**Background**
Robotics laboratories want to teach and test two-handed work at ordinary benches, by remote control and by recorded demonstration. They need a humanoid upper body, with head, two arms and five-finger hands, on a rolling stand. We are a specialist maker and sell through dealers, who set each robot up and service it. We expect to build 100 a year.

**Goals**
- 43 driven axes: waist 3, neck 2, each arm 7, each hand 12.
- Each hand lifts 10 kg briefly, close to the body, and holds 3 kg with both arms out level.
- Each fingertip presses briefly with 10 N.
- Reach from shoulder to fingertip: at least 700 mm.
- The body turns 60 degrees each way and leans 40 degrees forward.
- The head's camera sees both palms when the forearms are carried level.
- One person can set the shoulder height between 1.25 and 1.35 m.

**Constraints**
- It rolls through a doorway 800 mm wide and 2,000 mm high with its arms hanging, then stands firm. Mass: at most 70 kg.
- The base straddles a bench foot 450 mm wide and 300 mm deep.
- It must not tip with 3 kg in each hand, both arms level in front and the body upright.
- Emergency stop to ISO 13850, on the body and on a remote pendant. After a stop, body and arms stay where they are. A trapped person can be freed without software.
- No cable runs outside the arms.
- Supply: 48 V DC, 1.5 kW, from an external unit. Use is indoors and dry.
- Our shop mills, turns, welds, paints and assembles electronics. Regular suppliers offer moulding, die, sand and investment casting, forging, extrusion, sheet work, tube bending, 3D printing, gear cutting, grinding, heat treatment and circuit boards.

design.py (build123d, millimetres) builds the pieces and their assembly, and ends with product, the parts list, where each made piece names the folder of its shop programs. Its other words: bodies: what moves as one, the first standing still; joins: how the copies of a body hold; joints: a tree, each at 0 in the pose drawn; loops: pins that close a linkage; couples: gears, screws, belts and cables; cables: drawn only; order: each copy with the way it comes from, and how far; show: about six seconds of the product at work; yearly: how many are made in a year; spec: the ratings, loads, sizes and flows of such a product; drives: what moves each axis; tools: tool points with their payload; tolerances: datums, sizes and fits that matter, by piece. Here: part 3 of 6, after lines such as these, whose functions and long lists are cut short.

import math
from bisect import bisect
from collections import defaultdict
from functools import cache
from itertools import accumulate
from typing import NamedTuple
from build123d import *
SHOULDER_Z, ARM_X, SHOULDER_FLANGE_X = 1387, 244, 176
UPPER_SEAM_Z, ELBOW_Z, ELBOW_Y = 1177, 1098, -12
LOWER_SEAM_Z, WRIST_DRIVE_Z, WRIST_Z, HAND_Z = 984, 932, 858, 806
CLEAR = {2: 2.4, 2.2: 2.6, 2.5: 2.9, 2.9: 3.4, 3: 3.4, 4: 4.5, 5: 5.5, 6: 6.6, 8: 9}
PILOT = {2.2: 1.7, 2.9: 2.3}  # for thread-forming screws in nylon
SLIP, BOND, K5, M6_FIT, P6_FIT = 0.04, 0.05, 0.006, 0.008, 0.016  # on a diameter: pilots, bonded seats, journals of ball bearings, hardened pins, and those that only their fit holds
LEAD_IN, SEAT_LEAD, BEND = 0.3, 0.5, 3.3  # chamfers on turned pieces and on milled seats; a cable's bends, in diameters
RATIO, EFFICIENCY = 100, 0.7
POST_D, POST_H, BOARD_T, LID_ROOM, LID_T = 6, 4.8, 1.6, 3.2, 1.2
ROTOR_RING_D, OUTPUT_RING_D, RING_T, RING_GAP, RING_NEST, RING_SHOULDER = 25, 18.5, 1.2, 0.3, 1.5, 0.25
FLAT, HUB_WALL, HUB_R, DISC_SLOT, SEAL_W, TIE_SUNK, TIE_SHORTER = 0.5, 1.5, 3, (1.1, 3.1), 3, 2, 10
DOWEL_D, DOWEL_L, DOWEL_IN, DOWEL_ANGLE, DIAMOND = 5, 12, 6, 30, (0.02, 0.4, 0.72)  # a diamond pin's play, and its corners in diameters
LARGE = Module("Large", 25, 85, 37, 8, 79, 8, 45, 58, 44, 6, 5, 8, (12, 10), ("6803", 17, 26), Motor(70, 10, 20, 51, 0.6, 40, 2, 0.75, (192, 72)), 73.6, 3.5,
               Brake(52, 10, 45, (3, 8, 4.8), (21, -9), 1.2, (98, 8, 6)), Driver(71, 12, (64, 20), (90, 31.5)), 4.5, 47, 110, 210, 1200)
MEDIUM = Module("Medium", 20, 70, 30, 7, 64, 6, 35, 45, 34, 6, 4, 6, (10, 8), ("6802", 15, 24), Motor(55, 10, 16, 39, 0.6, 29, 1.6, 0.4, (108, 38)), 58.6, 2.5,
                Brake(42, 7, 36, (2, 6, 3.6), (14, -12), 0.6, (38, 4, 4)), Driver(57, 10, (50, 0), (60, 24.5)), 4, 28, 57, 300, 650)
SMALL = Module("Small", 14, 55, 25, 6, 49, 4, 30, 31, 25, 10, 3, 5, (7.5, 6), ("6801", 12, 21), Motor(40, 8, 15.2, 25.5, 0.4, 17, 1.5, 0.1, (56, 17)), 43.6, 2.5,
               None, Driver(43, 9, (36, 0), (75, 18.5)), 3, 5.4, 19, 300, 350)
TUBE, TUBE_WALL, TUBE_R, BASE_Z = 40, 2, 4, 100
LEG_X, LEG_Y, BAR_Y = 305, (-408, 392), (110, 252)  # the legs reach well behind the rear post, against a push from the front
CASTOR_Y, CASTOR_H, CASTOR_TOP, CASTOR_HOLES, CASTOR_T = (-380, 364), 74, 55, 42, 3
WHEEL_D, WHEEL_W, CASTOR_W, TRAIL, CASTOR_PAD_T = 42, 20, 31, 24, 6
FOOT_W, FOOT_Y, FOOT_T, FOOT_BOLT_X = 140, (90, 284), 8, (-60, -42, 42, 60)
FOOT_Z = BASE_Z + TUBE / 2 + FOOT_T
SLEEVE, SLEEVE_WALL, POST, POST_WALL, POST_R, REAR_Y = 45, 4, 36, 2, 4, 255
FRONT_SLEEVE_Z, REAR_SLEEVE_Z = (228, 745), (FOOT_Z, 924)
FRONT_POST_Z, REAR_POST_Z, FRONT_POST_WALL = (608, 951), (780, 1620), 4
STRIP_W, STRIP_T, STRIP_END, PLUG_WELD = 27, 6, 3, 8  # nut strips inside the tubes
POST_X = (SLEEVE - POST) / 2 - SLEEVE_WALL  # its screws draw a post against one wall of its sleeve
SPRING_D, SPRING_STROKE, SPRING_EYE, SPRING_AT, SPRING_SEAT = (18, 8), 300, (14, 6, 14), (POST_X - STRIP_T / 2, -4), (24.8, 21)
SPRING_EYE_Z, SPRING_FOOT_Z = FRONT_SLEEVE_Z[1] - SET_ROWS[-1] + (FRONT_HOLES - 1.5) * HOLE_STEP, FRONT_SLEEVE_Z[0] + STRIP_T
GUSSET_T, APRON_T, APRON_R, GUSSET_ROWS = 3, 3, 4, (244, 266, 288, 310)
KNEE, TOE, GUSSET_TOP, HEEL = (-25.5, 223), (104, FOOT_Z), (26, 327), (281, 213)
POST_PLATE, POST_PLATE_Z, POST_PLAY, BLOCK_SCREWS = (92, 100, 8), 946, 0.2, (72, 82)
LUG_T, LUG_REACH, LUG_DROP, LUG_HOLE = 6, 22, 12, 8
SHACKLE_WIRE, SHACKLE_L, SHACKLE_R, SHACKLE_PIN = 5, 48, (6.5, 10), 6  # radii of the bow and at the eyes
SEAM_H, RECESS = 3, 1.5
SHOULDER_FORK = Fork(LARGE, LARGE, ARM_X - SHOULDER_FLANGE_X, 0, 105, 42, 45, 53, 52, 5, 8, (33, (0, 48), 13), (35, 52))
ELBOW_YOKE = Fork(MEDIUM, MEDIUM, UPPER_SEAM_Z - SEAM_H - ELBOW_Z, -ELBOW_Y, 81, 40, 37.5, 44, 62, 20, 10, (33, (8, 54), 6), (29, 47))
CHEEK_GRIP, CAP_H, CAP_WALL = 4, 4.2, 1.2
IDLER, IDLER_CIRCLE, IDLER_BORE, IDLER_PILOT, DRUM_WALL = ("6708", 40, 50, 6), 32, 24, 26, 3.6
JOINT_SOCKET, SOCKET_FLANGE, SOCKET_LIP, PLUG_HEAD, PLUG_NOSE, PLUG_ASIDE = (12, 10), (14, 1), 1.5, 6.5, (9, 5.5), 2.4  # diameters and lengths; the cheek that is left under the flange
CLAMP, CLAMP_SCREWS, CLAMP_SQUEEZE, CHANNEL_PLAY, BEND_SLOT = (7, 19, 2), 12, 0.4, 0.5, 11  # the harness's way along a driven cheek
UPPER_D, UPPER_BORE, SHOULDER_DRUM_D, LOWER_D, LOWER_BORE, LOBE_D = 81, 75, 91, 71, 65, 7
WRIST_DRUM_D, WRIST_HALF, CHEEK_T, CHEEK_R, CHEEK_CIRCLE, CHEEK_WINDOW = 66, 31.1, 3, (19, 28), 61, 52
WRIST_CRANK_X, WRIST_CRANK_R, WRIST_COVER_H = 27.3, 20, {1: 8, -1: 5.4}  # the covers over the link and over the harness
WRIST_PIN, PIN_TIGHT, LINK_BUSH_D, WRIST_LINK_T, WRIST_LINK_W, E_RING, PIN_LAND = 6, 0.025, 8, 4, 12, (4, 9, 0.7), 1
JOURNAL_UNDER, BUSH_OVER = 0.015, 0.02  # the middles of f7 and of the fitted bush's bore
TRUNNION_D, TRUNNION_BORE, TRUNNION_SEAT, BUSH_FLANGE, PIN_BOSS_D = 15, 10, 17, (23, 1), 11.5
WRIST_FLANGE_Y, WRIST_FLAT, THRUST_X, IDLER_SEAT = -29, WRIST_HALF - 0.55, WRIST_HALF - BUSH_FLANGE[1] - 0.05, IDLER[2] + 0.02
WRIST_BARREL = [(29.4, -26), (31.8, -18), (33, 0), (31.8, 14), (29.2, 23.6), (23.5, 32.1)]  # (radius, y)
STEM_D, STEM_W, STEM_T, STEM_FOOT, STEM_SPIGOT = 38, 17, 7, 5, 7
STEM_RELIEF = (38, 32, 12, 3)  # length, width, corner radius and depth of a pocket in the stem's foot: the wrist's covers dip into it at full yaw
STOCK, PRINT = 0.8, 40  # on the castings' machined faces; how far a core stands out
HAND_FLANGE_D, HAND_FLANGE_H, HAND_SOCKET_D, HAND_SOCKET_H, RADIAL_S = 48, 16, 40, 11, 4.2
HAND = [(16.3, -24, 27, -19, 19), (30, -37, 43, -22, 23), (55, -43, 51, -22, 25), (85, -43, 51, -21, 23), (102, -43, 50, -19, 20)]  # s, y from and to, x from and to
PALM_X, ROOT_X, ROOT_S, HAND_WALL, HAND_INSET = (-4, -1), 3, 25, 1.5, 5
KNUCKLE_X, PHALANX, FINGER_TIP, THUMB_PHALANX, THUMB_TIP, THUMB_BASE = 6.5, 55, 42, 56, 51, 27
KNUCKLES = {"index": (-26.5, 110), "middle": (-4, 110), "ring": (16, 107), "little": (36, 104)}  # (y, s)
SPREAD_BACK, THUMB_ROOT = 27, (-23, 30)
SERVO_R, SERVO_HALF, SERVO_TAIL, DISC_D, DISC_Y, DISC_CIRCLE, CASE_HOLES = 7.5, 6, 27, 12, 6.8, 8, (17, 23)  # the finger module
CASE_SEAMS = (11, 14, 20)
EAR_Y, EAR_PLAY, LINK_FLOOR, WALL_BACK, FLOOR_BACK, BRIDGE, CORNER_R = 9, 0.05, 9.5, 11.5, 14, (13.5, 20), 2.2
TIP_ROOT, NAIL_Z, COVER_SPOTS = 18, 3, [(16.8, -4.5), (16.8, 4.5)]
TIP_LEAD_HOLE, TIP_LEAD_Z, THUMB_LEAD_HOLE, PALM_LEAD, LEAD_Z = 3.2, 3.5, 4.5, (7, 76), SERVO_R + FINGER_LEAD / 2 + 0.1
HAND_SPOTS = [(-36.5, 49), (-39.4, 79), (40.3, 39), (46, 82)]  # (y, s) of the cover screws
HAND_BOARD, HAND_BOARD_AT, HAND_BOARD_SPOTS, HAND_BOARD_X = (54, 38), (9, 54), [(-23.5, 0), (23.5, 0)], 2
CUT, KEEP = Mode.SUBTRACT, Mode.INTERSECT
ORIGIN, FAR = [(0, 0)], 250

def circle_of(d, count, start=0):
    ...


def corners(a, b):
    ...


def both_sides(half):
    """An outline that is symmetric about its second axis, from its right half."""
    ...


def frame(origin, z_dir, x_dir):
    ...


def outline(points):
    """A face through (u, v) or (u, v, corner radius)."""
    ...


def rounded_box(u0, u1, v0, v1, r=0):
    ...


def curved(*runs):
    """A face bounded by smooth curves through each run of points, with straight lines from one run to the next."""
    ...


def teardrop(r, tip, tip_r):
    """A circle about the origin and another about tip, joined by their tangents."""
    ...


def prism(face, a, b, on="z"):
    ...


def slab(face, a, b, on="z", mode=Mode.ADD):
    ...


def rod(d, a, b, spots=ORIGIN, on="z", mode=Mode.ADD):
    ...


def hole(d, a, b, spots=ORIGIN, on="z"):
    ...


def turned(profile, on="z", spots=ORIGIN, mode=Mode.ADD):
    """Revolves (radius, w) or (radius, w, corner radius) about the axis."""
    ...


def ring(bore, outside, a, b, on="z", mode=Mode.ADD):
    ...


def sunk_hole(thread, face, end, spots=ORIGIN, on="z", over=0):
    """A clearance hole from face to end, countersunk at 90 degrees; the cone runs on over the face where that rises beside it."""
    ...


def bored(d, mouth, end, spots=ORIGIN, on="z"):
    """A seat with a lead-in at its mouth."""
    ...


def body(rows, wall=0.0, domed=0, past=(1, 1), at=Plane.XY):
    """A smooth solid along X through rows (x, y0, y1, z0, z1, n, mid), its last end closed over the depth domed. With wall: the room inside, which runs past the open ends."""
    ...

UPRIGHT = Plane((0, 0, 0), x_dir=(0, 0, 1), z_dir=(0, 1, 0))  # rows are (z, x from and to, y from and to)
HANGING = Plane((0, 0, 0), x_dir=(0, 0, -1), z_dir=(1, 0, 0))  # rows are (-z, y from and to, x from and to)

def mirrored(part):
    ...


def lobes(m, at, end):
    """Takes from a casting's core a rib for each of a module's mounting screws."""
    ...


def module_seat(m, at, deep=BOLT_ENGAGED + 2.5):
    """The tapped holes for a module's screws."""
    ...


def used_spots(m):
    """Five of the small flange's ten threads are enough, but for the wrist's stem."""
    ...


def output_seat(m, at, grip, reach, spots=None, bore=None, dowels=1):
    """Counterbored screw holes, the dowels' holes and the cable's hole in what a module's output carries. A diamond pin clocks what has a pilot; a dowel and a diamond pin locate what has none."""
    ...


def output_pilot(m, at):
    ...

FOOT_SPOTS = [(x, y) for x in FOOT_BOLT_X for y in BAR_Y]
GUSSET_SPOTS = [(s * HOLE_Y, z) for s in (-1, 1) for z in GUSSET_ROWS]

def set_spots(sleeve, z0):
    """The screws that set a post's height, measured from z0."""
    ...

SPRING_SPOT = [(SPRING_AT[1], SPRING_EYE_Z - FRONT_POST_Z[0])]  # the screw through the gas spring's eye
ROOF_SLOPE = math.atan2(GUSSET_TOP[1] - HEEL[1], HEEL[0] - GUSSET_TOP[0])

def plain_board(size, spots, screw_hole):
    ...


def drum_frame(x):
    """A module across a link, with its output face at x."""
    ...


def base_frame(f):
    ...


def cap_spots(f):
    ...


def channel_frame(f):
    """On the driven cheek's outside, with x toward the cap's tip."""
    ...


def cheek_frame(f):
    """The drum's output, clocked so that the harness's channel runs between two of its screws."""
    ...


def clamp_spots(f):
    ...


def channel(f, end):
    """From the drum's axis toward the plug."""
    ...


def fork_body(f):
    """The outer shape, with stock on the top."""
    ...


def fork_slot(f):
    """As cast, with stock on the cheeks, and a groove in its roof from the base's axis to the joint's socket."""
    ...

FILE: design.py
def fork_link(f):
    cheek, face, socket = f.outer - f.inner, channel_frame(f), [(f.harness[1], 0)]
    with BuildPart() as fork:
        add(fork_body(f))
        add(fork_slot(f), mode=CUT)
        slab(rounded_box(-FAR, FAR, -FAR, FAR), f.top + RECESS, FAR, mode=CUT)
        slab(rounded_box(-f.inner, f.inner, -FAR, f.slot - f.arch), -FAR, FAR, "y", CUT)
        output_pilot(f.base, base_frame(f))
        output_seat(f.base, base_frame(f), f.grip, f.top - f.slot + f.arch / 2)
        output_seat(f.drum, cheek_frame(f), CHEEK_GRIP, cheek, dowels=2)
        bored(IDLER_SEAT, -f.outer, -f.inner, on="x")
        hole(JOINT_SOCKET[0], -cheek - STOCK, 0, socket, face)
        slab(Pos(f.harness[1], 0) * teardrop(SOCKET_FLANGE[0] / 2, (-PLUG_ASIDE, 0), SOCKET_FLANGE[0] / 2), SOCKET_LIP - cheek, 0, face, CUT)
        slab(channel(f, f.harness[1]), CLAMP_SQUEEZE - f.drum.harness, 0, face, CUT)
        slab(channel(f, BEND_SLOT), -cheek, 0, face, CUT)  # room for the bend into the drum's tube
        hole(2, -cheek, 0, clamp_spots(f), face)
        for s in (-1, 1):
            hole(2, s * f.inner, s * f.outer, cap_spots(f), "x")
    return fork.part


@cache
def make_shoulder_fork():
    with BuildPart() as fork:
        add(fork_link(SHOULDER_FORK))
    return fork.part


@cache
def make_elbow_yoke():
    with BuildPart() as yoke:
        add(fork_link(ELBOW_YOKE))
    return yoke.part


@cache
def make_joint_cap(f, side):
    """The dark teardrop on the cheek at that side; it covers the screws and the harness."""
    r, tip, tip_r = f.cap
    with BuildPart() as cap:
        slab(teardrop(r - 0.3, tip, tip_r - 0.3), 0, side * CAP_H, "x")
        fillet(cap.faces().sort_by(Axis.X)[-1 if side > 0 else 0].edges(), 2.5)
        slab(teardrop(r - 2, tip, tip_r - 2), 0, side * (CAP_H - CAP_WALL), "x", CUT)
        rod(5.5, 0, side * (CAP_H - 1), cap_spots(f), "x")
        sunk_hole(2, side * CAP_H, 0, cap_spots(f), "x")
    return cap.part


@cache
def make_harness_clamp():
    """It squeezes the harness in the cheek's channel, ahead of the plug."""
    w, h, t = CLAMP
    with BuildPart() as strip:
        slab(rounded_box(-w / 2, w / 2, -h / 2, h / 2, 2), 0, t)
        sunk_hole(2, t, 0, circle_of(CLAMP_SCREWS, 2, 90))
    return strip.part


@cache
def make_joint_socket():
    """The underside of its flange is z = 0."""
    (d, length), (flange, t), (nose, deep) = JOINT_SOCKET, SOCKET_FLANGE, PLUG_NOSE
    r = (d - BOND) / 2
    with BuildPart() as socket:
        turned([(0, -length), (r - SEAT_LEAD, -length), (r, SEAT_LEAD - length), (r, 0), (flange / 2 - 0.1, 0), (flange / 2 - 0.1, t), (0, t)])
        bored(nose + BOND, t, t - deep)
    return socket.part


@cache
def make_joint_plug():
    """In its socket's frame; the lead leaves its head at the side."""
    r, t, (nose, deep) = JOINT_SOCKET[0] / 2, SOCKET_FLANGE[1], PLUG_NOSE
    with BuildPart() as plug:
        turned([(0, t + 0.5 - deep), (nose / 2, t + 0.5 - deep, 0.5), (nose / 2, t), (r, t), (r, t + PLUG_HEAD, 1), (0, t + PLUG_HEAD)])
    return plug.part


IDLER_SPOTS = circle_of(IDLER_CIRCLE, 4, 45)
IDLER_L = IDLER[3] + 1


@cache
def make_idler_hub():
    """Its bearing is pressed on up to the shoulder, and floats in the cheek. z = 0 is the drum's closed end."""
    r, pilot, bore = (IDLER[1] + K5) / 2, (IDLER_PILOT - SLIP) / 2, IDLER_BORE / 2
    with BuildPart() as hub:
        turned([(bore, -2), (pilot - LEAD_IN, -2), (pilot, LEAD_IN - 2), (pilot, 0), (r + 1.2, 0), (r + 1.2, 1), (r, 1), (r, IDLER_L - LEAD_IN), (r - LEAD_IN, IDLER_L), (bore + 0.4, IDLER_L), (bore, IDLER_L - 0.4)])
        sunk_hole(3, IDLER_L, 0, IDLER_SPOTS)
    return hub.part


def idler_frame(f):
    return frame((1 - f.inner, 0, 0), (-1, 0, 0), (0, 1, 0))


def drum_core(f, bore):
    """The room in a drum, out through its open end."""
    m, at = f.drum, drum_frame(f.inner)
    with BuildPart() as core:
        rod(bore, -PRINT, 2 * f.inner - 1 - DRUM_WALL, on=at)
        lobes(m, at, FAR)
    return core.part


def machine_seat(m, at, deep):
    """Faces the lobes, bores their tips as a pilot, and taps them."""
    hole(m.od + 0.4, 0, m.mount, on=at)
    bored(m.body_d, m.mount, deep, on=at)
    module_seat(m, at)


def limb_link(f, outer, cores, m, at):
    """A drum on a tube, as machined."""
    with BuildPart() as link:
        add(outer)
        for core in cores:
            add(core, mode=CUT)
        slab(rounded_box(-FAR, FAR, -FAR, FAR), -FAR, SEAM_H + RECESS, at, CUT)
        machine_seat(m, at, m.end + 0.5)
        machine_seat(f.drum, drum_frame(f.inner), 2 * f.inner - 1 - DRUM_WALL)
        bored(IDLER_PILOT, 0, -DRUM_WALL - 1, on=idler_frame(f))
        hole(3, -DRUM_WALL - 1, 0, IDLER_SPOTS, idler_frame(f))
    return link.part


UPPER_SEAM, LOWER_SEAM = UPPER_SEAM_Z - SHOULDER_Z, LOWER_SEAM_Z - ELBOW_Z
UPPER_YAW_FRAME, FOREARM_ROLL_FRAME = Pos(0, 0, UPPER_SEAM - SEAM_H), Pos(0, -ELBOW_Y, LOWER_SEAM - SEAM_H)
UPPER_PORT, LOWER_PORT = (-30, 0), (-23, 15)  # the harness's way from the drum into the tube


@cache
def upper_arm_cores():
    r = SHOULDER_DRUM_D / 2
    with BuildPart() as tube:
        rod(UPPER_BORE, -PRINT, -UPPER_SEAM - 10, on=UPPER_YAW_FRAME)
        lobes(MEDIUM, UPPER_YAW_FRAME, FAR)
        hole(2 * r + 0.6, -FAR, FAR, on="x")
        rod(12, -r - 5, 13 - r, [UPPER_PORT])
        add(drum := drum_core(SHOULDER_FORK, LARGE.od + 0.6), mode=CUT)
    return drum, tube.part


@cache
def upper_arm_body():
    half, r = SHOULDER_FORK.inner - 1, SHOULDER_DRUM_D / 2
    with BuildPart() as arm:
        turned([(0, -half), (r, -half, 2), (r, half, 1), (0, half)], "x")
        rod(UPPER_D, UPPER_SEAM + RECESS - STOCK, 0)
    return arm.part


@cache
def make_upper_arm():
    """The roll axis is x."""
    with BuildPart() as arm:
        add(limb_link(SHOULDER_FORK, upper_arm_body(), upper_arm_cores(), MEDIUM, UPPER_YAW_FRAME))
    return arm.part


@cache
def forearm_cores():
    r, roof = ELBOW_YOKE.r, SMALL.end - 8
    with BuildPart() as tube:
        turned([(0, -PRINT), (LOWER_BORE / 2, -PRINT), (LOWER_BORE / 2, roof), (LOWER_BORE / 2 - 3, roof + 16), (LOWER_BORE / 2 - 3, roof + 30), (LOWER_BORE / 2 - 8, roof + 48), (0, roof + 48)], FOREARM_ROLL_FRAME)
        lobes(SMALL, FOREARM_ROLL_FRAME, FAR)
        hole(2 * r + 0.6, -FAR, FAR, on="x")
        rod(12, -r - 5, 13 - r, [LOWER_PORT])
        add(drum := drum_core(ELBOW_YOKE, 2 * r - 6), mode=CUT)
    return drum, tube.part


@cache
def forearm_body():
    half, r, y, t = ELBOW_YOKE.inner - 1, ELBOW_YOKE.r, -ELBOW_Y, LOWER_D / 2
    rows = [(LOWER_SEAM + RECESS - STOCK, -t, t, y - t, y + t, 2, y), (LOWER_SEAM + 46, -t, t, y - t, y + t, 2, y), (-r - 1, 0.3 - half, half - 0.3, y - t - 3, y + t - 2, 2.3, y - 2), (-4, 2 - half, half - 2, 4 - r, r - 2, 2.6, 1)]
    with BuildPart() as arm:
        turned([(0, -half), (r, -half, 2), (r, half, 1), (0, half)], "x")
        add(body(rows, at=UPRIGHT))
    return arm.part


@cache
def make_forearm():
    """The elbow's axis is x."""
    with BuildPart() as arm:
        add(limb_link(ELBOW_YOKE, forearm_body(), forearm_cores(), SMALL, FOREARM_ROLL_FRAME))
    return arm.part


@cache
def make_seam_ring(m, outside, bore):
    """The dark ring that closes a twist joint; in its module's frame."""
    inner, face = m.od / 2 + 0.5, RECESS + SEAM_H
    with BuildPart() as seal:
        turned([(inner, face - SEAM_H + 0.4), (outside / 2 - 0.2, face - SEAM_H + 0.4), (outside / 2 - 0.2, face), (bore / 2 - 0.1, face), (bore / 2 - 0.1, face + 3), (inner, face + 3)])
    return seal.part


# ---------------------------------------------------------------- wrist
WRIST_DROP, WRIST_TOP = WRIST_DRIVE_Z - WRIST_Z, LOWER_SEAM_Z - SEAM_H - WRIST_DRIVE_Z
WRIST_DRIVE_FRAME, WRIST_TOP_FRAME = drum_frame(WRIST_CRANK_X), Pos(0, 0, WRIST_TOP)
WRIST_YAW_FRAME = frame((0, WRIST_FLANGE_Y, 0), (0, 1, 0), (1, 0, 0))
CHEEK_SPOTS = circle_of(CHEEK_CIRCLE, 9, 90)[1:]  # the cover's pair of screws stands in the gap at the top
WRIST_COVER_SPOTS = [*circle_of(WRIST_DRUM_D - 7, 9, 70)[:2], (-13, -WRIST_DROP + 22)]
WRIST_BORE, WRIST_GRIP = SMALL.od + 0.6, 7
WRIST_SLOT, WRIST_SLOT_FOOT = (-14, 3.5, -3.5, 3.5, 3.2), 22  # for the harness


@cache
def wrist_housing_core():
    with BuildPart() as core:
        rod(WRIST_BORE, -PRINT, 2 * WRIST_HALF + PRINT, on=WRIST_DRIVE_FRAME)
        lobes(SMALL, WRIST_DRIVE_FRAME, FAR)
    return core.part


@cache
def wrist_housing_body():
    r, t, top, half = WRIST_DRUM_D / 2, LOWER_D / 2 - 0.5, WRIST_TOP + RECESS + STOCK, WRIST_HALF + STOCK
    with BuildPart() as housing:
        rod(WRIST_DRUM_D, -half, half, on="x")
        add(body([(2, -t, t, 1 - r, r - 1, 4, 0), (22, -t, t, 1 - r, r - 1, 2.8, 0), (top - 12, -t, t, -t, t, 2, 0), (top, -t, t, -t, t, 2, 0)], at=UPRIGHT))
        for s in (-1, 1):
            slab(outline([(s * half, -FAR), (s * half, r + 1), (s * (half + 8), r + 9), (s * FAR, r + 9), (s * FAR, -FAR)]), -FAR, FAR, "y", CUT)
    return housing.part


@cache
def make_wrist_housing():
    """The thick end of the forearm; the axis of the wrist's pitch drive is x."""
    r = WRIST_DRUM_D / 2
    with BuildPart() as housing:
        add(wrist_housing_body())
        add(wrist_housing_core(), mode=CUT)
        slab(rounded_box(-FAR, FAR, -FAR, FAR), WRIST_TOP + RECESS, FAR, mode=CUT)
        for s in (-1, 1):
            slab(rounded_box(-FAR, FAR, -FAR, r + 1), s * WRIST_HALF, s * FAR, "x", CUT)
            hole(2, s * WRIST_HALF, s * (WRIST_HALF - 7.5), CHEEK_SPOTS, "x")
        output_pilot(SMALL, WRIST_TOP_FRAME)
        output_seat(SMALL, WRIST_TOP_FRAME, WRIST_GRIP, WRIST_TOP + r, bore=0)  # the screws are reached through the drum's floor
        slab(rounded_box(*WRIST_SLOT), WRIST_SLOT_FOOT, WRIST_TOP, mode=CUT)
        machine_seat(SMALL, WRIST_DRIVE_FRAME, FAR / 2)
    return housing.part


def cheek_outline(inset=0):
    r, back, front, low = WRIST_DRUM_D / 2 + 1 - inset, CHEEK_R[1] - inset, inset - CHEEK_R[0], -WRIST_DROP
    foot = low - back + 1
    return outline([(back, foot, 24 - inset), (back, low + 32, 40), (r, -14, 40), (r, r, r - 0.5), (-r, r, r - 0.5), (-r, -17 + inset / 3, 30 - inset), (front, low + 34, 20 + inset), (front, foot, 20 - inset)])


@cache
def make_wrist_cheek(side):
    """Its outer face is z = 0."""
    inner = -side * CHEEK_T
    with BuildPart() as cheek:
        slab(cheek_outline(), 0, inner)
        hole(CHEEK_WINDOW, 0, inner)
        hole(TRUNNION_SEAT, 0, inner, [(0, -WRIST_DROP)])
        if side > 0:  # for the boss on the wrist body
            with BuildSketch():
                with Locations((0, -WRIST_DROP)):
                    SlotArc(Edge.make_circle(WRIST_CRANK_R, start_angle=-62, end_angle=62), PIN_BOSS_D + 1)
            extrude(amount=inner, mode=CUT)
        sunk_hole(2, 0, inner, CHEEK_SPOTS)
        hole(2, 0, inner, WRIST_COVER_SPOTS)
    return cheek.part


@cache
def make_trunnion_bush():
    """As pressed into a cheek, whose inner face is z = 0."""
    bore, r, (flange, t) = (TRUNNION_D + 0.06) / 2, (TRUNNION_SEAT + 0.04) / 2, BUSH_FLANGE
    with BuildPart() as bush:
        turned([(bore, -t), (flange / 2, -t), (flange / 2, 0), (r, 0), (r, CHEEK_T - LEAD_IN), (r - LEAD_IN, CHEEK_T), (bore, CHEEK_T)])
    return bush.part


@cache
def make_wrist_cover(side):
    """Over the link on one side, over the harness on the other."""
    h, foot, low = WRIST_COVER_H[side], 1 - WRIST_DROP - CHEEK_R[1], WRIST_COVER_H[-1] - 0.4

    def bevel(inset):
        """The deeper cover's foot slopes away from the hand's flange."""
        return prism(outline([(foot, low - inset), (foot + 9, low + 9 - inset), (foot, low + 9 - inset)]), -FAR, FAR, "x")

    with BuildPart() as cover:
        slab(cheek_outline(), 0, side * h)
        fillet(cover.faces().sort_by(Axis.Z)[-1 if side > 0 else 0].edges(), 2.2)
        add([bevel(0), prism(cheek_outline(1.5), 0, side * (h - 1.3)).cut(bevel(1.8))], mode=CUT)
        rod(5.4, 0, side * (h - 1), WRIST_COVER_SPOTS)
        sunk_hole(2, side * h, 0, WRIST_COVER_SPOTS)
    return cover.part


WRIST_CRANK_T, WRIST_LINK_X = WRIST_HALF + CHEEK_T - WRIST_CRANK_X, WRIST_HALF + CHEEK_T + 0.3
GROOVE_X = WRIST_LINK_X + WRIST_LINK_T + 0.1
PIN_TIP, CRANK_PIN_L, BODY_PIN_L = GROOVE_X + E_RING[2] + PIN_LAND, 12, 17
JOURNAL_L = PIN_TIP - WRIST_HALF - CHEEK_T


@cache
def make_wrist_pin(length):
    """Its seat is s6, and the journal that stands out of it f7; the grooved end is z = 0."""
    r, journal, groove = (WRIST_PIN + PIN_TIGHT) / 2, (WRIST_PIN - JOURNAL_UNDER) / 2, E_RING[0] / 2
    with BuildPart() as pin:
        turned([(0, 0), (journal - LEAD_IN, 0), (journal, -LEAD_IN), (journal, -JOURNAL_L), (r, -JOURNAL_L), (r, 0.6 - length), (r - LEAD_IN, -length), (0, -length)])
        ring(2 * groove, 2 * r, -PIN_LAND - E_RING[2], 0.04 - PIN_LAND, mode=CUT)
    return pin.part


@cache
def make_wrist_crank():
    """In its module's frame."""
    with BuildPart() as crank:
        slab(teardrop(SMALL.out_d / 2 + 2, (WRIST_CRANK_R, 0), 5.5), -WRIST_CRANK_T, RECESS)
        output_pilot(SMALL, Location())
        hole(WRIST_PIN, -WRIST_CRANK_T, WRIST_CRANK_X - PIN_TIP + CRANK_PIN_L, [(WRIST_CRANK_R, 0)])
        output_seat(SMALL, Location(), 3, WRIST_CRANK_T, spots=SMALL.out_spots[1::2])
    return crank.part


@cache
def make_wrist_link():
    with BuildPart() as link:
        with BuildSketch():
            SlotCenterToCenter(WRIST_DROP, WRIST_LINK_W)
        extrude(amount=WRIST_LINK_T)
        hole(LINK_BUSH_D, 0, WRIST_LINK_T, circle_of(WRIST_DROP, 2))
    return link.part


@cache
def make_link_bush():
    """As pressed into the link."""
    bore, r = (WRIST_PIN + BUSH_OVER) / 2, (LINK_BUSH_D + 0.04) / 2
    with BuildPart() as bush:
        turned([(bore + LEAD_IN, 0), (r - LEAD_IN, 0), (r, LEAD_IN), (r, WRIST_LINK_T), (bore, WRIST_LINK_T), (bore, LEAD_IN)])
    return bush.part


WRIST_FLOOR = SMALL.end + 0.8


@cache
def wrist_body_core():
    with BuildPart() as core:
        seat, r, waist = SMALL.mount - STOCK, SMALL.body_d / 2 + 0.4, SMALL.board_z + 4
        turned([(0, -PRINT), (WRIST_BORE / 2, -PRINT), (WRIST_BORE / 2, seat - 0.5), (WRIST_BORE / 2 - 1.5, seat + 1), (WRIST_BORE / 2 - 1.5, waist - 12), (r + 2.4, waist - 1), (r, WRIST_FLOOR), (0, WRIST_FLOOR)], WRIST_YAW_FRAME)
        lobes(SMALL, WRIST_YAW_FRAME, FAR)
        slab(rounded_box(SMALL.body_d / 2 - STOCK, FAR, -PIN_BOSS_D / 2, PIN_BOSS_D / 2, 1.5), seat, FAR, WRIST_YAW_FRAME, CUT)  # a rib behind the pin's boss
    return core.part


@cache
def wrist_barrel():
    with BuildPart() as barrel:
        revolve(curved(WRIST_BARREL, [(0, WRIST_BARREL[-1][1]), (0, WRIST_BARREL[0][1])]), Axis.Y)
        slab(rounded_box(-WRIST_FLAT, WRIST_FLAT, -FAR, FAR), -FAR, FAR, mode=KEEP)
        rod(TRUNNION_D + 2 * STOCK, -WRIST_HALF - CHEEK_T, WRIST_HALF + CHEEK_T, on="x")
        rod(PIN_BOSS_D, 0, WRIST_HALF + CHEEK_T, [(WRIST_CRANK_R, 0)], "x")
    return barrel.part


@cache
def make_wrist_body():
    """Holds the wrist's yaw module along y, and tilts on its trunnions."""
    with BuildPart() as barrel:
        add(wrist_barrel())
        add(wrist_body_core(), mode=CUT)
        for s in (-1, 1):
            ring(TRUNNION_D, BUSH_FLANGE[0] + 1, s * THRUST_X, s * FAR, "x", CUT)
        machine_seat(SMALL, WRIST_YAW_FRAME, WRIST_FLOOR)
        hole(TRUNNION_BORE, -FAR, 0, on="x")
        hole(WRIST_PIN, PIN_TIP - BODY_PIN_L, FAR, [(WRIST_CRANK_R, 0)], "x")
    return barrel.part


@cache
def make_wrist_bezel():
    """Hides the reducer's screws; z = 0 is the wrist body's front."""
    r = WRIST_BARREL[0][0] - 0.7
    with BuildPart() as bezel:
        turned([(STEM_D / 2 + 0.6, 1.1), (r - 2, 1.1), (r - 2, 0), (r, 0), (r - 2.2, 2.3), (STEM_D / 2 + 0.6, 2.6)])
    return bezel.part


STEM_DROP = WRIST_Z - HAND_Z
RADIAL_FRAMES = [Rot(Z=45 + 90 * k) * frame((0, 0, -RADIAL_S), (1, 0, 0), (0, 0, 1)) for k in range(4)]  # the screws of the hand's flange


@cache
def make_wrist_stem():
    """From the yaw module's output down to the hand; the wrist's centre is its origin."""
    front, back, foot = WRIST_FLANGE_Y - STEM_T, WRIST_FLANGE_Y, STEM_FOOT - STEM_DROP
    with BuildPart() as stem:
        with BuildSketch(Plane.XZ.offset(-back)) as face:
            Circle(STEM_D / 2)
            Rectangle(STEM_W, STEM_DROP, align=(Align.CENTER, Align.MAX))
            fillet(face.vertices().filter_by_position(Axis.Y, -STEM_D / 2, -5), 6)
        extrude(amount=STEM_T)
        with BuildSketch(Plane.XY.offset(-STEM_DROP)) as plan:
            Circle(HAND_FLANGE_D / 2)
            Rectangle(STEM_W, -front, align=(Align.CENTER, Align.MAX))
            fillet(plan.vertices().filter_by_position(Axis.Y, -HAND_FLANGE_D / 2, -5), 4.5)
        extrude(amount=STEM_FOOT)
        rod(HAND_SOCKET_D - SLIP, -STEM_DROP - STEM_SPIGOT, -STEM_DROP)
        rod(STEM_D, 0, RECESS, on=WRIST_YAW_FRAME)
        output_pilot(SMALL, WRIST_YAW_FRAME)
        output_seat(SMALL, WRIST_YAW_FRAME, 3, STEM_T, spots=SMALL.out_spots, bore=0)
        slab(rounded_box(-1.6, 1.6, foot + 14, 3, 1.55), back - 2.6, back + RECESS, "y", CUT)  # for the five cores of the hand's lead
        hole(18, -FAR, foot, [(0, -2)])
        length, width, corner, deep = STEM_RELIEF
        slab(rounded_box(-length / 2, length / 2, -width / 2, width / 2, corner), foot - deep, foot, mode=CUT)
        for at in RADIAL_FRAMES:
            hole(3, HAND_SOCKET_D / 2 - 6.5, HAND_SOCKET_D / 2, on=Pos(0, 0, -STEM_DROP) * at)
    return stem.part


# ================================================================ hands
# A finger link runs along x from its joint, whose axis is y; z is its back.
DISC_SPOTS = circle_of(DISC_CIRCLE, 4, 45)
CASE_SPOTS = [(-x, 0) for x in CASE_HOLES]


@cache
def make_finger_module_case():
    """Coreless motor, gears, encoder and driver, as one block"""
    with BuildPart() as case:
        slab(outline([(-SERVO_TAIL, -SERVO_R), (SERVO_R, -SERVO_R, SERVO_R - 0.1), (SERVO_R, SERVO_R, SERVO_R - 0.1), (-SERVO_TAIL, SERVO_R)]), -SERVO_HALF, SERVO_HALF, "y")
        for x in CASE_SEAMS:  # between gear head, collar, motor and driver
            add(prism(rounded_box(-FAR, FAR, -FAR, FAR), -x - 0.3, -x, "x").cut(prism(rounded_box(0.2 - SERVO_HALF, SERVO_HALF - 0.2, 0.2 - SERVO_R, SERVO_R - 0.2), -FAR, FAR, "x")), mode=CUT)
        hole(DISC_D + 0.1, 2.9, SERVO_HALF, on="y")
        hole(5.1, -SERVO_HALF, SERVO_HALF, on="y")
        for s in (-1, 1):
            hole(2, s * SERVO_HALF, s * 2, CASE_SPOTS, "y")
            hole(2, s * SERVO_R, s * 3.5, CASE_SPOTS)
    return case.part


@cache
def make_finger_module_output():
    axle = EAR_PLAY - DISC_Y
    with BuildPart() as output:
        turned([(0, axle), (2.5 - LEAD_IN, axle), (2.5, axle + LEAD_IN), (2.5, 3), (DISC_D / 2, 3), (DISC_D / 2, DISC_Y - LEAD_IN), (DISC_D / 2 - LEAD_IN, DISC_Y), (0, DISC_Y)], "y")
        hole(2, 3.4, DISC_Y, DISC_SPOTS, "y")
        hole(2, -DISC_Y, -3, on="y")
        hole(2.6, 4, DISC_Y, on="y")
    return output.part


def ears(end, reach, at=Location(), height=LINK_FLOOR):
    """Cuts a fork's slot up to end, and the holes by which it is screwed to a module's output."""
    slab(outline([(-reach, -DISC_Y), (end, -DISC_Y, CORNER_R), (end, DISC_Y, CORNER_R), (-reach, DISC_Y)]), -height, height, at, CUT)
    side = at * frame((0, 0, 0), (0, 1, 0), (1, 0, 0))
    sunk_hole(2, EAR_Y, DISC_Y, DISC_SPOTS, side)
    sunk_hole(2, -EAR_Y, -DISC_Y, on=side)


NOSE = [(-SERVO_R, SERVO_R, SERVO_R - 0.1), (-SERVO_R, -SERVO_R, SERVO_R - 0.1)]


def keel(length):
    """The lower edge of a link that is cut back for 110 degrees at both joints."""
    return [(WALL_BACK, -SERVO_R), (FLOOR_BACK, -LINK_FLOOR), (length - FLOOR_BACK, -LINK_FLOOR), (length - WALL_BACK, -SERVO_R), (length - WALL_BACK, SERVO_R)]


@cache
def make_finger_link():
    with BuildPart() as link:
        slab(outline([*NOSE, (WALL_BACK, -SERVO_R, 4), *keel(PHALANX)[1:]]), -EAR_Y, EAR_Y, "y")
        ears(BRIDGE[0], 10)
        slab(rounded_box(BRIDGE[1], PHALANX, -DISC_Y, DISC_Y, CORNER_R), -SERVO_R, SERVO_R, mode=CUT)
        slab(rounded_box(0, PHALANX, -2.2, 2.2), SERVO_R - 3, SERVO_R, mode=CUT)  # for the leads
        sunk_hole(2, -LINK_FLOOR, -SERVO_R, [(PHALANX + x, 0) for x, _ in CASE_SPOTS])
        hole(2, SERVO_R - 5, SERVO_R, COVER_SPOTS)
    return link.part


FINGER_COVER_H = 2.8


@cache
def make_finger_cover():
    top = SERVO_R + FINGER_COVER_H
    with BuildPart() as cover:
        slab(outline([(4, SERVO_R), (4, SERVO_R + 1.6), (10, top, 8), (PHALANX - 12, top, 20), (PHALANX - 2.5, SERVO_R + 1.4), (PHALANX - 2.5, SERVO_R)]), -EAR_Y - 0.3, EAR_Y + 0.3, "y")
        slab(outline(both_sides([(EAR_Y + 0.2, 0), (EAR_Y + 0.2, top + 0.1, 2.5)])), 0, PHALANX, "x", KEEP)
        for x0, x1 in ((0, 9), (PHALANX - 11, PHALANX)):  # notches over the joints
            slab(rounded_box(x0, x1, -3.5, 3.5, 2), 0, top + 1, mode=CUT)
        slab(rounded_box(0, PHALANX, -1.5, 1.5), 0, SERVO_R + 1.5, mode=CUT)
        sunk_hole(2, top, SERVO_R, COVER_SPOTS)
    return cover.part


TIP_SPOTS = [(-3, -2), (3, -2)]


@cache
def make_tip_fork():
    with BuildPart() as fork:
        slab(outline([*NOSE, (TIP_ROOT, -SERVO_R), (TIP_ROOT, SERVO_R)]), -EAR_Y, EAR_Y, "y")
        ears(BRIDGE[0] + 1, 10)
        sunk_hole(2, BRIDGE[0] + 1, TIP_ROOT, TIP_SPOTS, "x", over=0.6)
        hole(TIP_LEAD_HOLE, BRIDGE[0], TIP_ROOT, [(0, TIP_LEAD_Z)], "x")
    return fork.part


@cache
def fingertip(thumb, wall=0):
    if thumb:
        return body([(7, -15, 15, -11, 13, 3.6, 0), (22, -14.6, 14.6, -11, 12.4, 3.2, 0), (THUMB_TIP, -12, 12, -9.6, 9.4, 2.6, 0)], wall, 13)
    return body([(TIP_ROOT - 10, -9.2, 9.2, -9, 9.8, 4, 0), (TIP_ROOT + 5, -9.2, 9.2, -9, 9.2, 3.4, 0), (FINGER_TIP, -8.4, 8.4, -8.2, 7.6, 2.6, 0)], wall, 10)


def nail_line(thumb):
    """Where the white back meets the black pad."""
    return -5 if thumb else NAIL_Z


@cache
def make_tactile_tip(thumb):
    with BuildPart() as tip:
        add(fingertip(thumb) & prism(rounded_box(TIP_ROOT, FAR, -FAR, FAR), -FAR, nail_line(thumb)))
        if thumb:
            slab(rounded_box(TIP_ROOT, THUMB_TIP - 14, -7, 7), nail_line(thumb) - 1, NAIL_Z)
        hole(2, TIP_ROOT, TIP_ROOT + 5.5, TIP_SPOTS, "x")
    return tip.part


@cache
def make_nail_cover(thumb):
    end, half = (THUMB_TIP, 9.5) if thumb else (FINGER_TIP, 6)
    with BuildPart() as cover:
        add(fingertip(thumb) & prism(rounded_box(0, FAR, -FAR, FAR), nail_line(thumb) + 0.05, FAR))
        slab(rounded_box(0, TIP_ROOT + 0.1, -EAR_Y - 0.5, EAR_Y + 0.5), -FAR, SERVO_R + 0.1, mode=CUT)
        if thumb:
            slab(rounded_box(0, THUMB_TIP - 13.8, -7.2, 7.2), -FAR, NAIL_Z + 0.05, mode=CUT)
        slab(rounded_box(0, TIP_ROOT + 5, -1.6, 1.6), -FAR, NAIL_Z + 2.2, mode=CUT)  # for the sensor's lead
        nail = Face(rounded_box(end - 2 * half - 1, end + 9, -half, half, half - 1).outer_wire(), [rounded_box(end - 2 * half - 0.4, end + 8, 0.6 - half, half - 0.6, half - 1.6).outer_wire()])
        add(prism(nail, NAIL_Z + 1.5, FAR).cut(fingertip(thumb, 0.4)), mode=CUT)
    return cover.part


@cache
def make_spread_bracket():
    """Carries the index finger's knuckle module on the spreading module's disc; the knuckle is its origin."""
    floor, side = -SERVO_R - (EAR_Y - DISC_Y), SERVO_HALF + 2.2
    with BuildPart() as bracket:
        slab(outline([(-FLOOR_BACK, -SERVO_R), (-FLOOR_BACK, side), (-SPREAD_BACK - SERVO_R, side, 7), (-SPREAD_BACK - SERVO_R, -SERVO_R, 7)]), floor, -SERVO_R)
        slab(rounded_box(-SPREAD_BACK, -FLOOR_BACK, SERVO_HALF, side), -SERVO_R, 4)
        sunk_hole(2, -SERVO_R, floor, [(x - SPREAD_BACK, y) for x, y in DISC_SPOTS])
        sunk_hole(2, side, SERVO_HALF, CASE_SPOTS, "y")
    return bracket.part


THUMB_KNUCKLE = Pos(THUMB_BASE, 0, 0) * Rot(X=90) * Rot(Z=180)  # the second fork of the thumb's base


@cache
def make_thumb_base():
    nose = EAR_Y - 0.1
    with BuildPart() as link:
        slab(outline([(-EAR_Y, -EAR_Y, nose), (THUMB_BASE + EAR_Y, -EAR_Y), (THUMB_BASE + EAR_Y, EAR_Y), (-EAR_Y, EAR_Y, nose)]), -EAR_Y, EAR_Y, "y")
        slab(outline([(-EAR_Y, -EAR_Y), (THUMB_BASE + EAR_Y, -EAR_Y, nose), (THUMB_BASE + EAR_Y, EAR_Y, nose), (-EAR_Y, EAR_Y)]), -EAR_Y, EAR_Y, mode=KEEP)
        ears(WALL_BACK, 12)
        ears(WALL_BACK, 12, THUMB_KNUCKLE)
        hole(THUMB_LEAD_HOLE, WALL_BACK - 1, THUMB_BASE - WALL_BACK + 1, on="x")
    return link.part


THUMB_CASE_SPOTS = [(x, 0) for a in CASE_HOLES for x in (a, THUMB_PHALANX - a)]


@cache
def make_thumb_link():
    """A channel for two modules, tail to tail."""
    with BuildPart() as link:
        slab(outline([(WALL_BACK, SERVO_R), *keel(THUMB_PHALANX)]), -EAR_Y, EAR_Y, "y")
        slab(rounded_box(0, THUMB_PHALANX, -DISC_Y, DISC_Y), -SERVO_R, SERVO_R, mode=CUT)
        sunk_hole(2, -LINK_FLOOR, -SERVO_R, THUMB_CASE_SPOTS)
        hole(CLEAR[2], -EAR_Y, EAR_Y, [(CASE_HOLES[1], 0)], "y")
    return link.part


THUMB_SCREW_Y = 11  # a screw at each side holds the cover

@cache
def make_thumb_cover():
    with BuildPart() as cover:
        add(body([(4, -15, 15, -14, 13, 3.6, -2), (24, -19, 19, -15, 15.5, 3.2, -2), (THUMB_PHALANX - 4, -17.5, 17.5, -14, 14, 3.6, -2)]))
        slab(rounded_box(0, FAR, -EAR_Y - 0.3, EAR_Y + 0.3), -FAR, EAR_Y + 0.8, mode=CUT)
        slab(outline([(0, 4), (13, -8.5), (THUMB_PHALANX - 15, -8.5), (THUMB_PHALANX, 6), (THUMB_PHALANX, -FAR), (0, -FAR)]), -FAR, FAR, "y", CUT)
        for s in (-1, 1):
            rod(6, s * EAR_Y, s * THUMB_SCREW_Y, [(CASE_HOLES[1], 0)], "y")
            hole(4.8, s * THUMB_SCREW_Y, s * FAR, [(CASE_HOLES[1], 0)], "y")
            sunk_hole(2, s * THUMB_SCREW_Y, 0, [(CASE_HOLES[1], 0)], "y")
    return cover.part


# The palm of the left hand; the flange's upper face is z = 0.
ROOT_SPOTS, ROOT_HALF, HAND_LEAD_HOLE, PALM_LEAD_HOLE, HAND_PLUG = [(ROOT_X, -8), (ROOT_X, 8)], 12.5, 6, 8, (8, 8, 5)  # the plug: across, above and in the flange
FLANGE_SPOTS = [(x - HAND_INSET, y) for x, y in ROOT_SPOTS]


def on_palm(spots):
    return [(y, -s) for y, s in spots]


@cache
def make_hand_flange():
    r, socket, floor = HAND_FLANGE_D / 2, HAND_SOCKET_D / 2, -HAND_SOCKET_H
    with BuildPart() as flange:
        turned([(0, floor), (socket, floor), (socket, -LEAD_IN), (socket + LEAD_IN, 0), (r - 0.5, 0), (r, -0.5), (r, 2 - HAND_FLANGE_H), (r - 2, -HAND_FLANGE_H), (0, -HAND_FLANGE_H)])
        sunk_hole(4, floor, -HAND_FLANGE_H, FLANGE_SPOTS)
        hole(HAND_LEAD_HOLE, -HAND_FLANGE_H, floor, [(ROOT_X + 1 - HAND_INSET, 0)])
        for at in RADIAL_FRAMES:
            sunk_hole(3, r, socket - 1, on=at)
    return flange.part


@cache
def make_hand_plug():
    """The arm's lead parts from the hand here; it stands on z = 0."""
    d, high, deep = HAND_PLUG
    with BuildPart() as plug:
        rod(d, 0, high)
        rod(HAND_LEAD_HOLE - BOND, -deep, 0)
    return plug.part


MIDDLE_SPOTS = [(y, s - back) for name, (y, s) in KNUCKLES.items() if name != "index" for back in CASE_HOLES]
SPREAD_SPOTS = [(KNUCKLES["index"][0], KNUCKLES["index"][1] - SPREAD_BACK - back) for back in CASE_HOLES]
SWING_SPOTS = [(THUMB_ROOT[0] + back, THUMB_ROOT[1]) for back in CASE_HOLES]
BOARD_POSTS = [(HAND_BOARD_AT[0] + y, HAND_BOARD_AT[1] + s) for y, s in HAND_BOARD_SPOTS]


@cache
def make_left_palm_frame():
    tip = {name: FLOOR_BACK - s for name, (_, s) in KNUCKLES.items()}
    edge = [(-ROOT_HALF, -HAND_FLANGE_H), (26, -HAND_FLANGE_H), (42, -30, 20), (50.5, -55, 60), (50.5, tip["little"], 2), (24, tip["little"], 2.5), (24, tip["ring"]), (4, tip["ring"], 2.5), (4, tip["middle"]), (-13, tip["middle"], 2),
            (-13, -73, 4), (-36, -73, 2.2), (-36, -83, 2), (-43, -83, 2), (-41, -43, 2), (-ROOT_HALF, -43, 4)]
    with BuildPart() as palm:
        slab(outline(edge), *PALM_X, "x")
        slab(outline(both_sides([(ROOT_HALF, -HAND_FLANGE_H), (ROOT_HALF, -ROOT_S, 2)])), PALM_X[1], ROOT_X + 7, "x")
        rod(5.5, PALM_X[1], HAND_BOARD_X, on_palm(BOARD_POSTS), "x")
        hole(2, PALM_X[0], HAND_BOARD_X, on_palm(BOARD_POSTS), "x")
        hole(4, -ROOT_S, -HAND_FLANGE_H, ROOT_SPOTS)
        hole(HAND_LEAD_HOLE, -ROOT_S, -HAND_FLANGE_H, [(ROOT_X + 1, 0)])
        sunk_hole(2, *PALM_X, on_palm(MIDDLE_SPOTS), "x")
        sunk_hole(2, *PALM_X[::-1], on_palm(SPREAD_SPOTS + SWING_SPOTS), "x")
        hole(CLEAR[2.2], *PALM_X, on_palm(HAND_SPOTS), "x")
        hole(PALM_LEAD_HOLE, *PALM_X, on_palm([PALM_LEAD]), "x")  # for the leads of the modules on the palm's side
    return palm.part


@cache
def make_right_palm_frame():
    return mirrored(make_left_palm_frame())


@cache
def hand(wall=0):
    return body([(s, y0, y1, x0, x1, 4.5, sum(PALM_X) / 2) for s, y0, y1, x0, x1 in HAND], wall, past=(-HAND_WALL, 1), at=HANGING)


HAND_SCREW_X = 2.5


@cache
def make_left_hand_back():
    with BuildPart() as cover:
        add(hand().cut(hand(HAND_WALL)) & prism(outline([(-60, 0), (60, 0), (60, -94), (0, -101, 200), (-60, -96)]), PALM_X[1], FAR, "x"))
        slab(rounded_box(-FAR, ROOT_X + 7.4, -ROOT_HALF - 0.4, ROOT_HALF + 0.4), -ROOT_S, 0, mode=CUT)
        for spot in on_palm(HAND_SPOTS):
            add(prism(Pos(*spot) * Face(Wire.make_circle(3.3)), PALM_X[1], FAR, "x") & hand(HAND_WALL / 2))
        hole(CLEAR[2.2], PALM_X[1], FAR, on_palm(HAND_SPOTS), "x")
        hole(4.7, HAND_SCREW_X, FAR, on_palm(HAND_SPOTS), "x")
    return cover.part


@cache
def make_right_hand_back():
    return mirrored(make_left_hand_back())


@cache
def make_left_palm():
    """Cut back at the front for the closing fingers, and at the side for the thumb."""
    y, s = THUMB_ROOT
    with BuildPart() as cover:
        add(hand().cut(hand(HAND_WALL)) & prism(outline([(PALM_X[0], 0), (PALM_X[0], -89), (-30, -79), (-30, 0)]), -FAR, FAR, "y"))
        slab(rounded_box(-FAR, y + 15, -s - 12, -s + 10.5, 3), -FAR, 0, "x", CUT)
        for spot in on_palm(HAND_SPOTS):
            add(prism(Pos(*spot) * Face(Wire.make_circle(2.8)), -FAR, PALM_X[0], "x") & hand(HAND_WALL / 2))
        hole(PILOT[2.2], PALM_X[0] - 7.5, 0, on_palm(HAND_SPOTS), "x")
    return cover.part


@cache
def make_right_palm():
    return mirrored(make_left_palm())


@cache
def make_hand_board():
    with BuildPart() as pcb:
        add(plain_board(HAND_BOARD, HAND_BOARD_SPOTS, 2.2))
    return pcb.part


# ================================================================ where each copy stands, what it moves with, and when it goes in
PLACES, BODIES, MODULE_AT = defaultdict(list), defaultdict(list), {}
JOINS, JOINTS, LOOPS, COUPLES, DRIVES, CABLES, TOOLS = [], [], [], [], [], [], []
X, Y, Z = Vector(1, 0, 0), Vector(0, 1, 0), Vector(0, 0, 1)
FLIP = Rot(X=180)
ALONG_X, ALONG_Y = frame((0, 0, 0), X, Y), frame((0, 0, 0), -Y, X)  # a plate's x, y lie along y, z and along x, z
SIDES = {1: "left", -1: "right"}


def listed(v):
    return [round(c, 4) for c in v]


def point(at, *p):
    return (at * Pos(*p)).position


def axis_of(at, v=Z):
    return point(at, *v) - at.position


def copy(piece, link, at):
    PLACES[piece].append(at)
    BODIES[link].append(name := f"{piece}-{len(PLACES[piece])}")
    return name


def put(steps, names, way=None, travel=40):
    steps.append({"put": names if isinstance(names, list) else [names], **({"from": listed(way), "travel": travel} if way else {})})
    return names


def fit(steps, piece, link, at, way=None, travel=40):
    return put(steps, copy(piece, link, at), way, travel)


def bring(steps, group, its_steps, way, travel):
    """Builds a group aside, then puts it in."""
    steps.append({"group": group, "steps": its_steps})
    put(steps, "@" + group, way, travel)


def screws(steps, piece, link, at, spots, z, back=False, travel=None):
    """Screws whose heads bear at z in the frame at, and look along its z or back."""
    travel = travel or float(piece.rpartition("x")[2]) + 2
    return put(steps, [copy(piece, link, at * Pos(u, v, z) * (FLIP if back else Location())) for u, v in spots], axis_of(at, -Z if back else Z), travel)


def join(a, b, how):
    JOINS.append([a, b, how])


def hinge(name, on, moves, at, axis, span=None, **more):
    JOINTS.append({"name": name, "type": "hinge", "on": on, "moves": moves, "at": listed(at), "axis": listed(axis), **({"range": list(span)} if span else {}), **more})


def bearing(steps, size, outer_link, inner_link, at, way, travel=12):
    rings = [copy(f"Bearing {size} outer ring", outer_link, at), copy(f"Bearing {size} inner ring", inner_link, at)]
    return put(steps, rings, way, travel)


def cable_bush(steps, bore, length, holder, link, at, way):
    join(fit(steps, f"Cable bush {bore}x{length}", link, at, way, length + 2), holder, "glue")


def lead(d, *runs, finish="black rubber"):
    """A cable along straight lines through each run (link, point, point, ...), with bends of BEND diameters' radius."""
    stops, through = [(link, Vector(p)) for link, *points in runs for p in points], []
    for k, (link, p) in enumerate(stops):
        ways = [(b[1] - a[1]).normalized() for a, b in zip(stops[max(k - 1, 0):], stops[max(k, 1):k + 2])]
        reach = BEND * d * math.tan(math.radians(ways[0].get_angle(ways[-1])) / 2)
        for spot, way in ((p - ways[0] * reach, ways[0]), (p + ways[-1] * reach, ways[-1])):
            if not through or (spot - Vector(through[-1][1])).dot(way) > 0.3:
                through.append([link, listed(spot), listed(way)])
    CABLES.append({"d": d, "finish": finish, "through": through})


# ---------------------------------------------------------------- a joint module
def module(steps, name, m, at, case, out, sense, turn=0, out_at=None, gripped=False):
    """Builds a module and screws it into its seat. case and out: the links of its housing and its output; sense: +1 if the output turns about the module's z with the joint.
    turn: clocks the housing, for its plugs; out_at: the output's frame, if it is clocked too; gripped: its board holds the harness that twists in its tube."""
    at, out_at = at * Rot(Z=turn), out_at or at
    MODULE_AT[name] = m, at
    n, rotor, own, front, rear = m.name, name + " rotor", [], axis_of(at, -Z), axis_of(at)
    housing = fit(own, f"{n} motor housing", case, at)
    stator = fit(own, f"{n} motor stator", case, at, front, 30)
    spindle = []
    shaft = fit(spindle, f"{n} rotor shaft", rotor, at)
    magnets = fit(spindle, f"{n} motor rotor", rotor, at, rear, 30)
    outer_rings, inner_rings = zip(*(bearing(spindle, m.bearing[0], case, rotor, at * Pos(0, 0, z), way, 22) for z, way in ((m.front_bearing, front), (m.rear_bearing, rear))))
    JOINS.extend([race, shaft, "press"] for race in inner_rings)
    bring(own, name + " spindle", spindle, front, 50)
    join(fit(own, f"{n} bearing plate", case, at, front, 20), outer_rings[0], "glue")
    reducer = (("output flange", out), ("flexspline", out), ("wave generator", rotor), ("input seal", rotor), ("output bearing", case), ("output seal", case), ("circular spline", case))
    flange, cup, plug, *_ = put(own, [copy(f"{n} {piece}", link, out_at if link == out else at) for piece, link in reducer], front, 15)
    screws(own, f"Cap screw M3x{m.bolt_length - TIE_SHORTER}", case, at, m.tie_spots, m.bolt_seat + TIE_SUNK, back=True)
    tube = fit(own, f"{n} cable tube", out, at, front, m.end)
    if m.brake:
        on_wall, (thread, length, grip) = at * Pos(0, 0, m.wall_end), m.brake.screw
        put(own, [copy(f"{n} brake {piece}", link, on_wall) for piece, link in (("body", case), ("disc", rotor), ("hub", rotor))], rear, 20)
        screws(own, f"Cap screw M{thread}x{length}", case, on_wall, circle_of(m.brake.circle, 3), grip)
    join(fit(own, f"{n} rotor encoder ring", rotor, at * Pos(0, 0, m.rings + RING_GAP), rear, 10), shaft, "glue")
    join(fit(own, f"{n} output encoder ring", out, at * Pos(0, 0, m.rings + 2 * RING_GAP + RING_T), rear, 10), tube, "glue")
    board = fit(own, f"{n} driver board", case, at * Pos(0, 0, m.board_z), rear, 10)
    if gripped:
        join(fit(own, f"{n} cable grip", case, at * Pos(0, 0, m.board_z + BOARD_T), rear, 10), board, "glue")
    fit(own, f"{n} driver lid", case, at * Pos(0, 0, m.board_z + BOARD_T), rear, 10)
    screws(own, "Sunk screw M2x10", case, at, m.post_spots, m.end)
    JOINS.extend([[stator, housing, "glue"], [magnets, shaft, "glue"], [plug, shaft, "glue"], [tube, flange, "glue"]])
    bring(steps, name + " module", own, front, m.end + 5)
    screws(steps, f"Cap screw M3x{m.bolt_length}", case, at, m.bolt_spots, m.bolt_seat, back=True)
    hinge(rotor, case, rotor, at.position, rear)
    COUPLES.append({"follows": rotor, "drive": name, "ratio": -RATIO * sense, "between": [plug, cup], "unit": True})
    u = m.lead_spot[0]
    lead(3, (case, point(at, u, 0, m.winding + m.motor.length), point(at, u, 0, m.board_z)), finish="red plastic")  # three phases and the thermistor
    if m.brake:
        lead(1.6, (case, point(at, *m.brake.lead, m.wall_end + m.brake.t), point(at, *m.brake.lead, m.board_z)), finish="blue plastic")
    return [stator, magnets]


def drive(joint, motor, m, gain=1, speed=1, **more):
    DRIVES.append({"joint": joint, "by": motor, "rated": round(m.rated * gain, 1), "peak": round(m.peak * gain), "speed": round(m.speed * speed), "brake": bool(m.brake), **more})


def driven_axis(steps, name, m, at, parent, child, axis, span, case_on_child=False, **clocked):
    """A joint that a module turns directly."""
    sense = round(axis.dot(axis_of(at))) * (-1 if case_on_child else 1)
    hinge(name, parent, child, at.position, axis, span)
    drive(name, module(steps, name, m, at, *((child, parent) if case_on_child else (parent, child)), sense, **clocked), m)


def on_output(steps, m, at, link, carried, grip, spots=None, dowels=1):
    """The dowels and the screws that hold a piece on a module's output."""
    for pin, spot in zip(("Pull dowel", "Diamond pin")[-dowels:], m.dowel_spots[:dowels] if m is not SMALL else []):
        join(fit(steps, pin, link, at * Pos(*spot, DOWEL_IN - DOWEL_L) * Rot(Z=DOWEL_ANGLE), axis_of(at, -Z), 25), carried, "press")
    screws(steps, f"Cap screw M{m.out_thread}x{grip + m.out_engaged}", link, at, spots or used_spots(m), -grip, back=True)


# ---------------------------------------------------------------- stand
def build_stand(steps):
    link, pad_z = "stand", BASE_Z - TUBE / 2 - CASTOR_PAD_T
    legs, bars = [fit(steps, "Base leg", link, frame((-LEG_X, LEG_Y[0], BASE_Z), Y, X))], []
    for y in BAR_Y:
        own = []
        bars.append(fit(own, "Cross bar", link, frame((TUBE / 2 - LEG_X, y, BASE_Z), X, Z)))
        join(fit(own, "Foot nut strip", link, Pos(0, y, BASE_Z + TUBE / 2 - TUBE_WALL - STRIP_T) * Rot(Z=90), X, LEG_X + FOOT_W / 2), bars[-1], "weld")
        bring(steps, f"cross bar {len(bars)}", own, X, 40)
    legs.append(fit(steps, "Base leg", link, frame((LEG_X, LEG_Y[0], BASE_Z), Y, X), X))
    JOINS.extend([bar, leg, "weld"] for bar in bars for leg in legs)
    for s, leg in zip((-1, 1), legs):
        for y in CASTOR_Y:
            join(fit(steps, "Castor pad", link, Pos(s * LEG_X, y, pad_z), -Z), leg, "weld")
    for s, leg in zip((-1, 1), legs):
        for y, way in zip(LEG_Y, (-Y, Y)):
            join(fit(steps, "Leg plug", link, frame((s * LEG_X, y, BASE_Z), way, X), way), leg, "press")
        for y, end in zip(CASTOR_Y, ("front", "rear")):
            at, name = Pos(s * LEG_X, y, 0), f"{end} {SIDES[s]}"
            put(steps, [copy("Castor top", link, at), copy("Castor body", name + " swivel", at), copy("Castor thumbwheel", name + " swivel", at), copy("Castor wheel", name + " wheel", at * Pos(0, -TRAIL, WHEEL_D / 2))], -Z, 20)
            screws(steps, "Button screw M5x8", link, at, corners(CASTOR_HOLES, CASTOR_HOLES), CASTOR_H - CASTOR_T, back=True, travel=CASTOR_H)
            hinge(name + " swivel", link, name + " swivel", at.position, Z)
            hinge(name + " wheel", name + " swivel", name + " wheel", point(at, 0, -TRAIL, WHEEL_D / 2), X)

    column = []
    foot = fit(column, "Foot plate", link, Pos(0, 0, FOOT_Z - FOOT_T))
    rear = fit(column, "Rear sleeve", link, Pos(0, REAR_Y, REAR_SLEEVE_Z[0]), Z)
    join(rear, foot, "weld")
    left = fit(column, "Left gusset", link, Pos(SLEEVE / 2, 0, 0) * ALONG_X, X)
    apron = fit(column, "Apron", link, Location(), -X)
    roof = fit(column, "Roof", link, Pos(0, *GUSSET_TOP) * Rot(X=-math.degrees(ROOF_SLOPE)) * Pos(0, 0, -APRON_T - 0.5), -X)
    own = []
    sleeve = fit(own, "Front sleeve", link, Pos(0, 0, FRONT_SLEEVE_Z[0]))
    for turn in (0, 180):
        join(fit(own, "Gusset nut strip", link, Rot(Z=turn) * Pos(SLEEVE / 2 - SLEEVE_WALL - STRIP_T, 0, FRONT_SLEEVE_Z[0]) * ALONG_X, -Z, 100), sleeve, "weld")
    join(fit(own, "Spring seat", link, Pos(0, 0, FRONT_SLEEVE_Z[0]), -Z, 15), sleeve, "weld")
    bring(column, "front sleeve", own, -X, 60)  # it spaces the gussets while they are welded
    right = fit(column, "Right gusset", link, Pos(-SLEEVE / 2 - GUSSET_T, 0, 0) * ALONG_X, -X)
    for s in SIDES:
        screws(column, "Button screw M5x12", link, ALONG_X, GUSSET_SPOTS, s * (SLEEVE / 2 + GUSSET_T), back=s < 0)
    JOINS.extend([gusset, other, "weld"] for gusset in (left, right) for other in (foot, rear, apron, roof))
    bring(steps, "column", column, Z, 30)
    screws(steps, "Cap screw M6x16", link, Location(), FOOT_SPOTS, FOOT_Z)

    eye = Vector(POST_X, REAR_Y - POST / 2 - LUG_REACH, REAR_POST_Z[1] - LUG_DROP)
    for end, y, span, sleeve_span, wall, screw, piece, at, way in (("Front", 0, FRONT_POST_Z, FRONT_SLEEVE_Z, FRONT_POST_WALL, "M5x16", "Post plate", Pos(0, 0, POST_PLATE_Z), Z),
                                                                   ("Rear", REAR_Y, REAR_POST_Z, REAR_SLEEVE_Z, POST_WALL, "M5x12", "Tether lug", Pos(eye - X * LUG_T / 2) * ALONG_X, -Y)):
        own, foot_at = [], Pos(POST_X, y, span[0])
        post = fit(own, f"{end} post", link, foot_at)
        join(fit(own, f"{end} post nut strip", link, foot_at * Pos(POST / 2 - wall - STRIP_T, 0, 0) * ALONG_X, -Z, 340), post, "weld")
        join(fit(own, piece, link, at, way), post, "weld")
        if end == "Front":
            bushed, eye_at = [], Pos(*SPRING_AT, SPRING_EYE_Z)
            spring, _ = put(bushed, [copy("Gas spring tube", link, eye_at), copy("Gas spring rod", link, Pos(*SPRING_AT, SPRING_FOOT_Z))])
            join(fit(bushed, "Spring eye bush", link, eye_at * ALONG_X, X, 22), spring, "glue")
            bring(own, "gas spring", bushed, -Z, 320)
            screws(own, "Sunk screw M6x30", link, foot_at * ALONG_X, SPRING_SPOT, -POST / 2, back=True)
        bring(steps, f"{end.lower()} post", own, Z, 520 if end == "Front" else 160)
        screws(steps, f"Button screw {screw}", link, Pos(0, y, 0) * ALONG_X, set_spots(sleeve_span, 0), SLEEVE / 2)
    join(fit(steps, "Post plug", link, Pos(POST_X, REAR_Y, REAR_POST_Z[1]), Z), post, "press")
    pin = eye - Z * (LUG_HOLE - SHACKLE_PIN) / 2
    fit(steps, "Shackle", link, Pos(pin), -Y, 30)
    fit(steps, "Shackle pin", link, Pos(pin), X, 30)
    hung = pin - Z * (SHACKLE_L + SHACKLE_WIRE / 2)
    lead(8, (link, hung, hung - Z * 330), finish="light grey fabric")
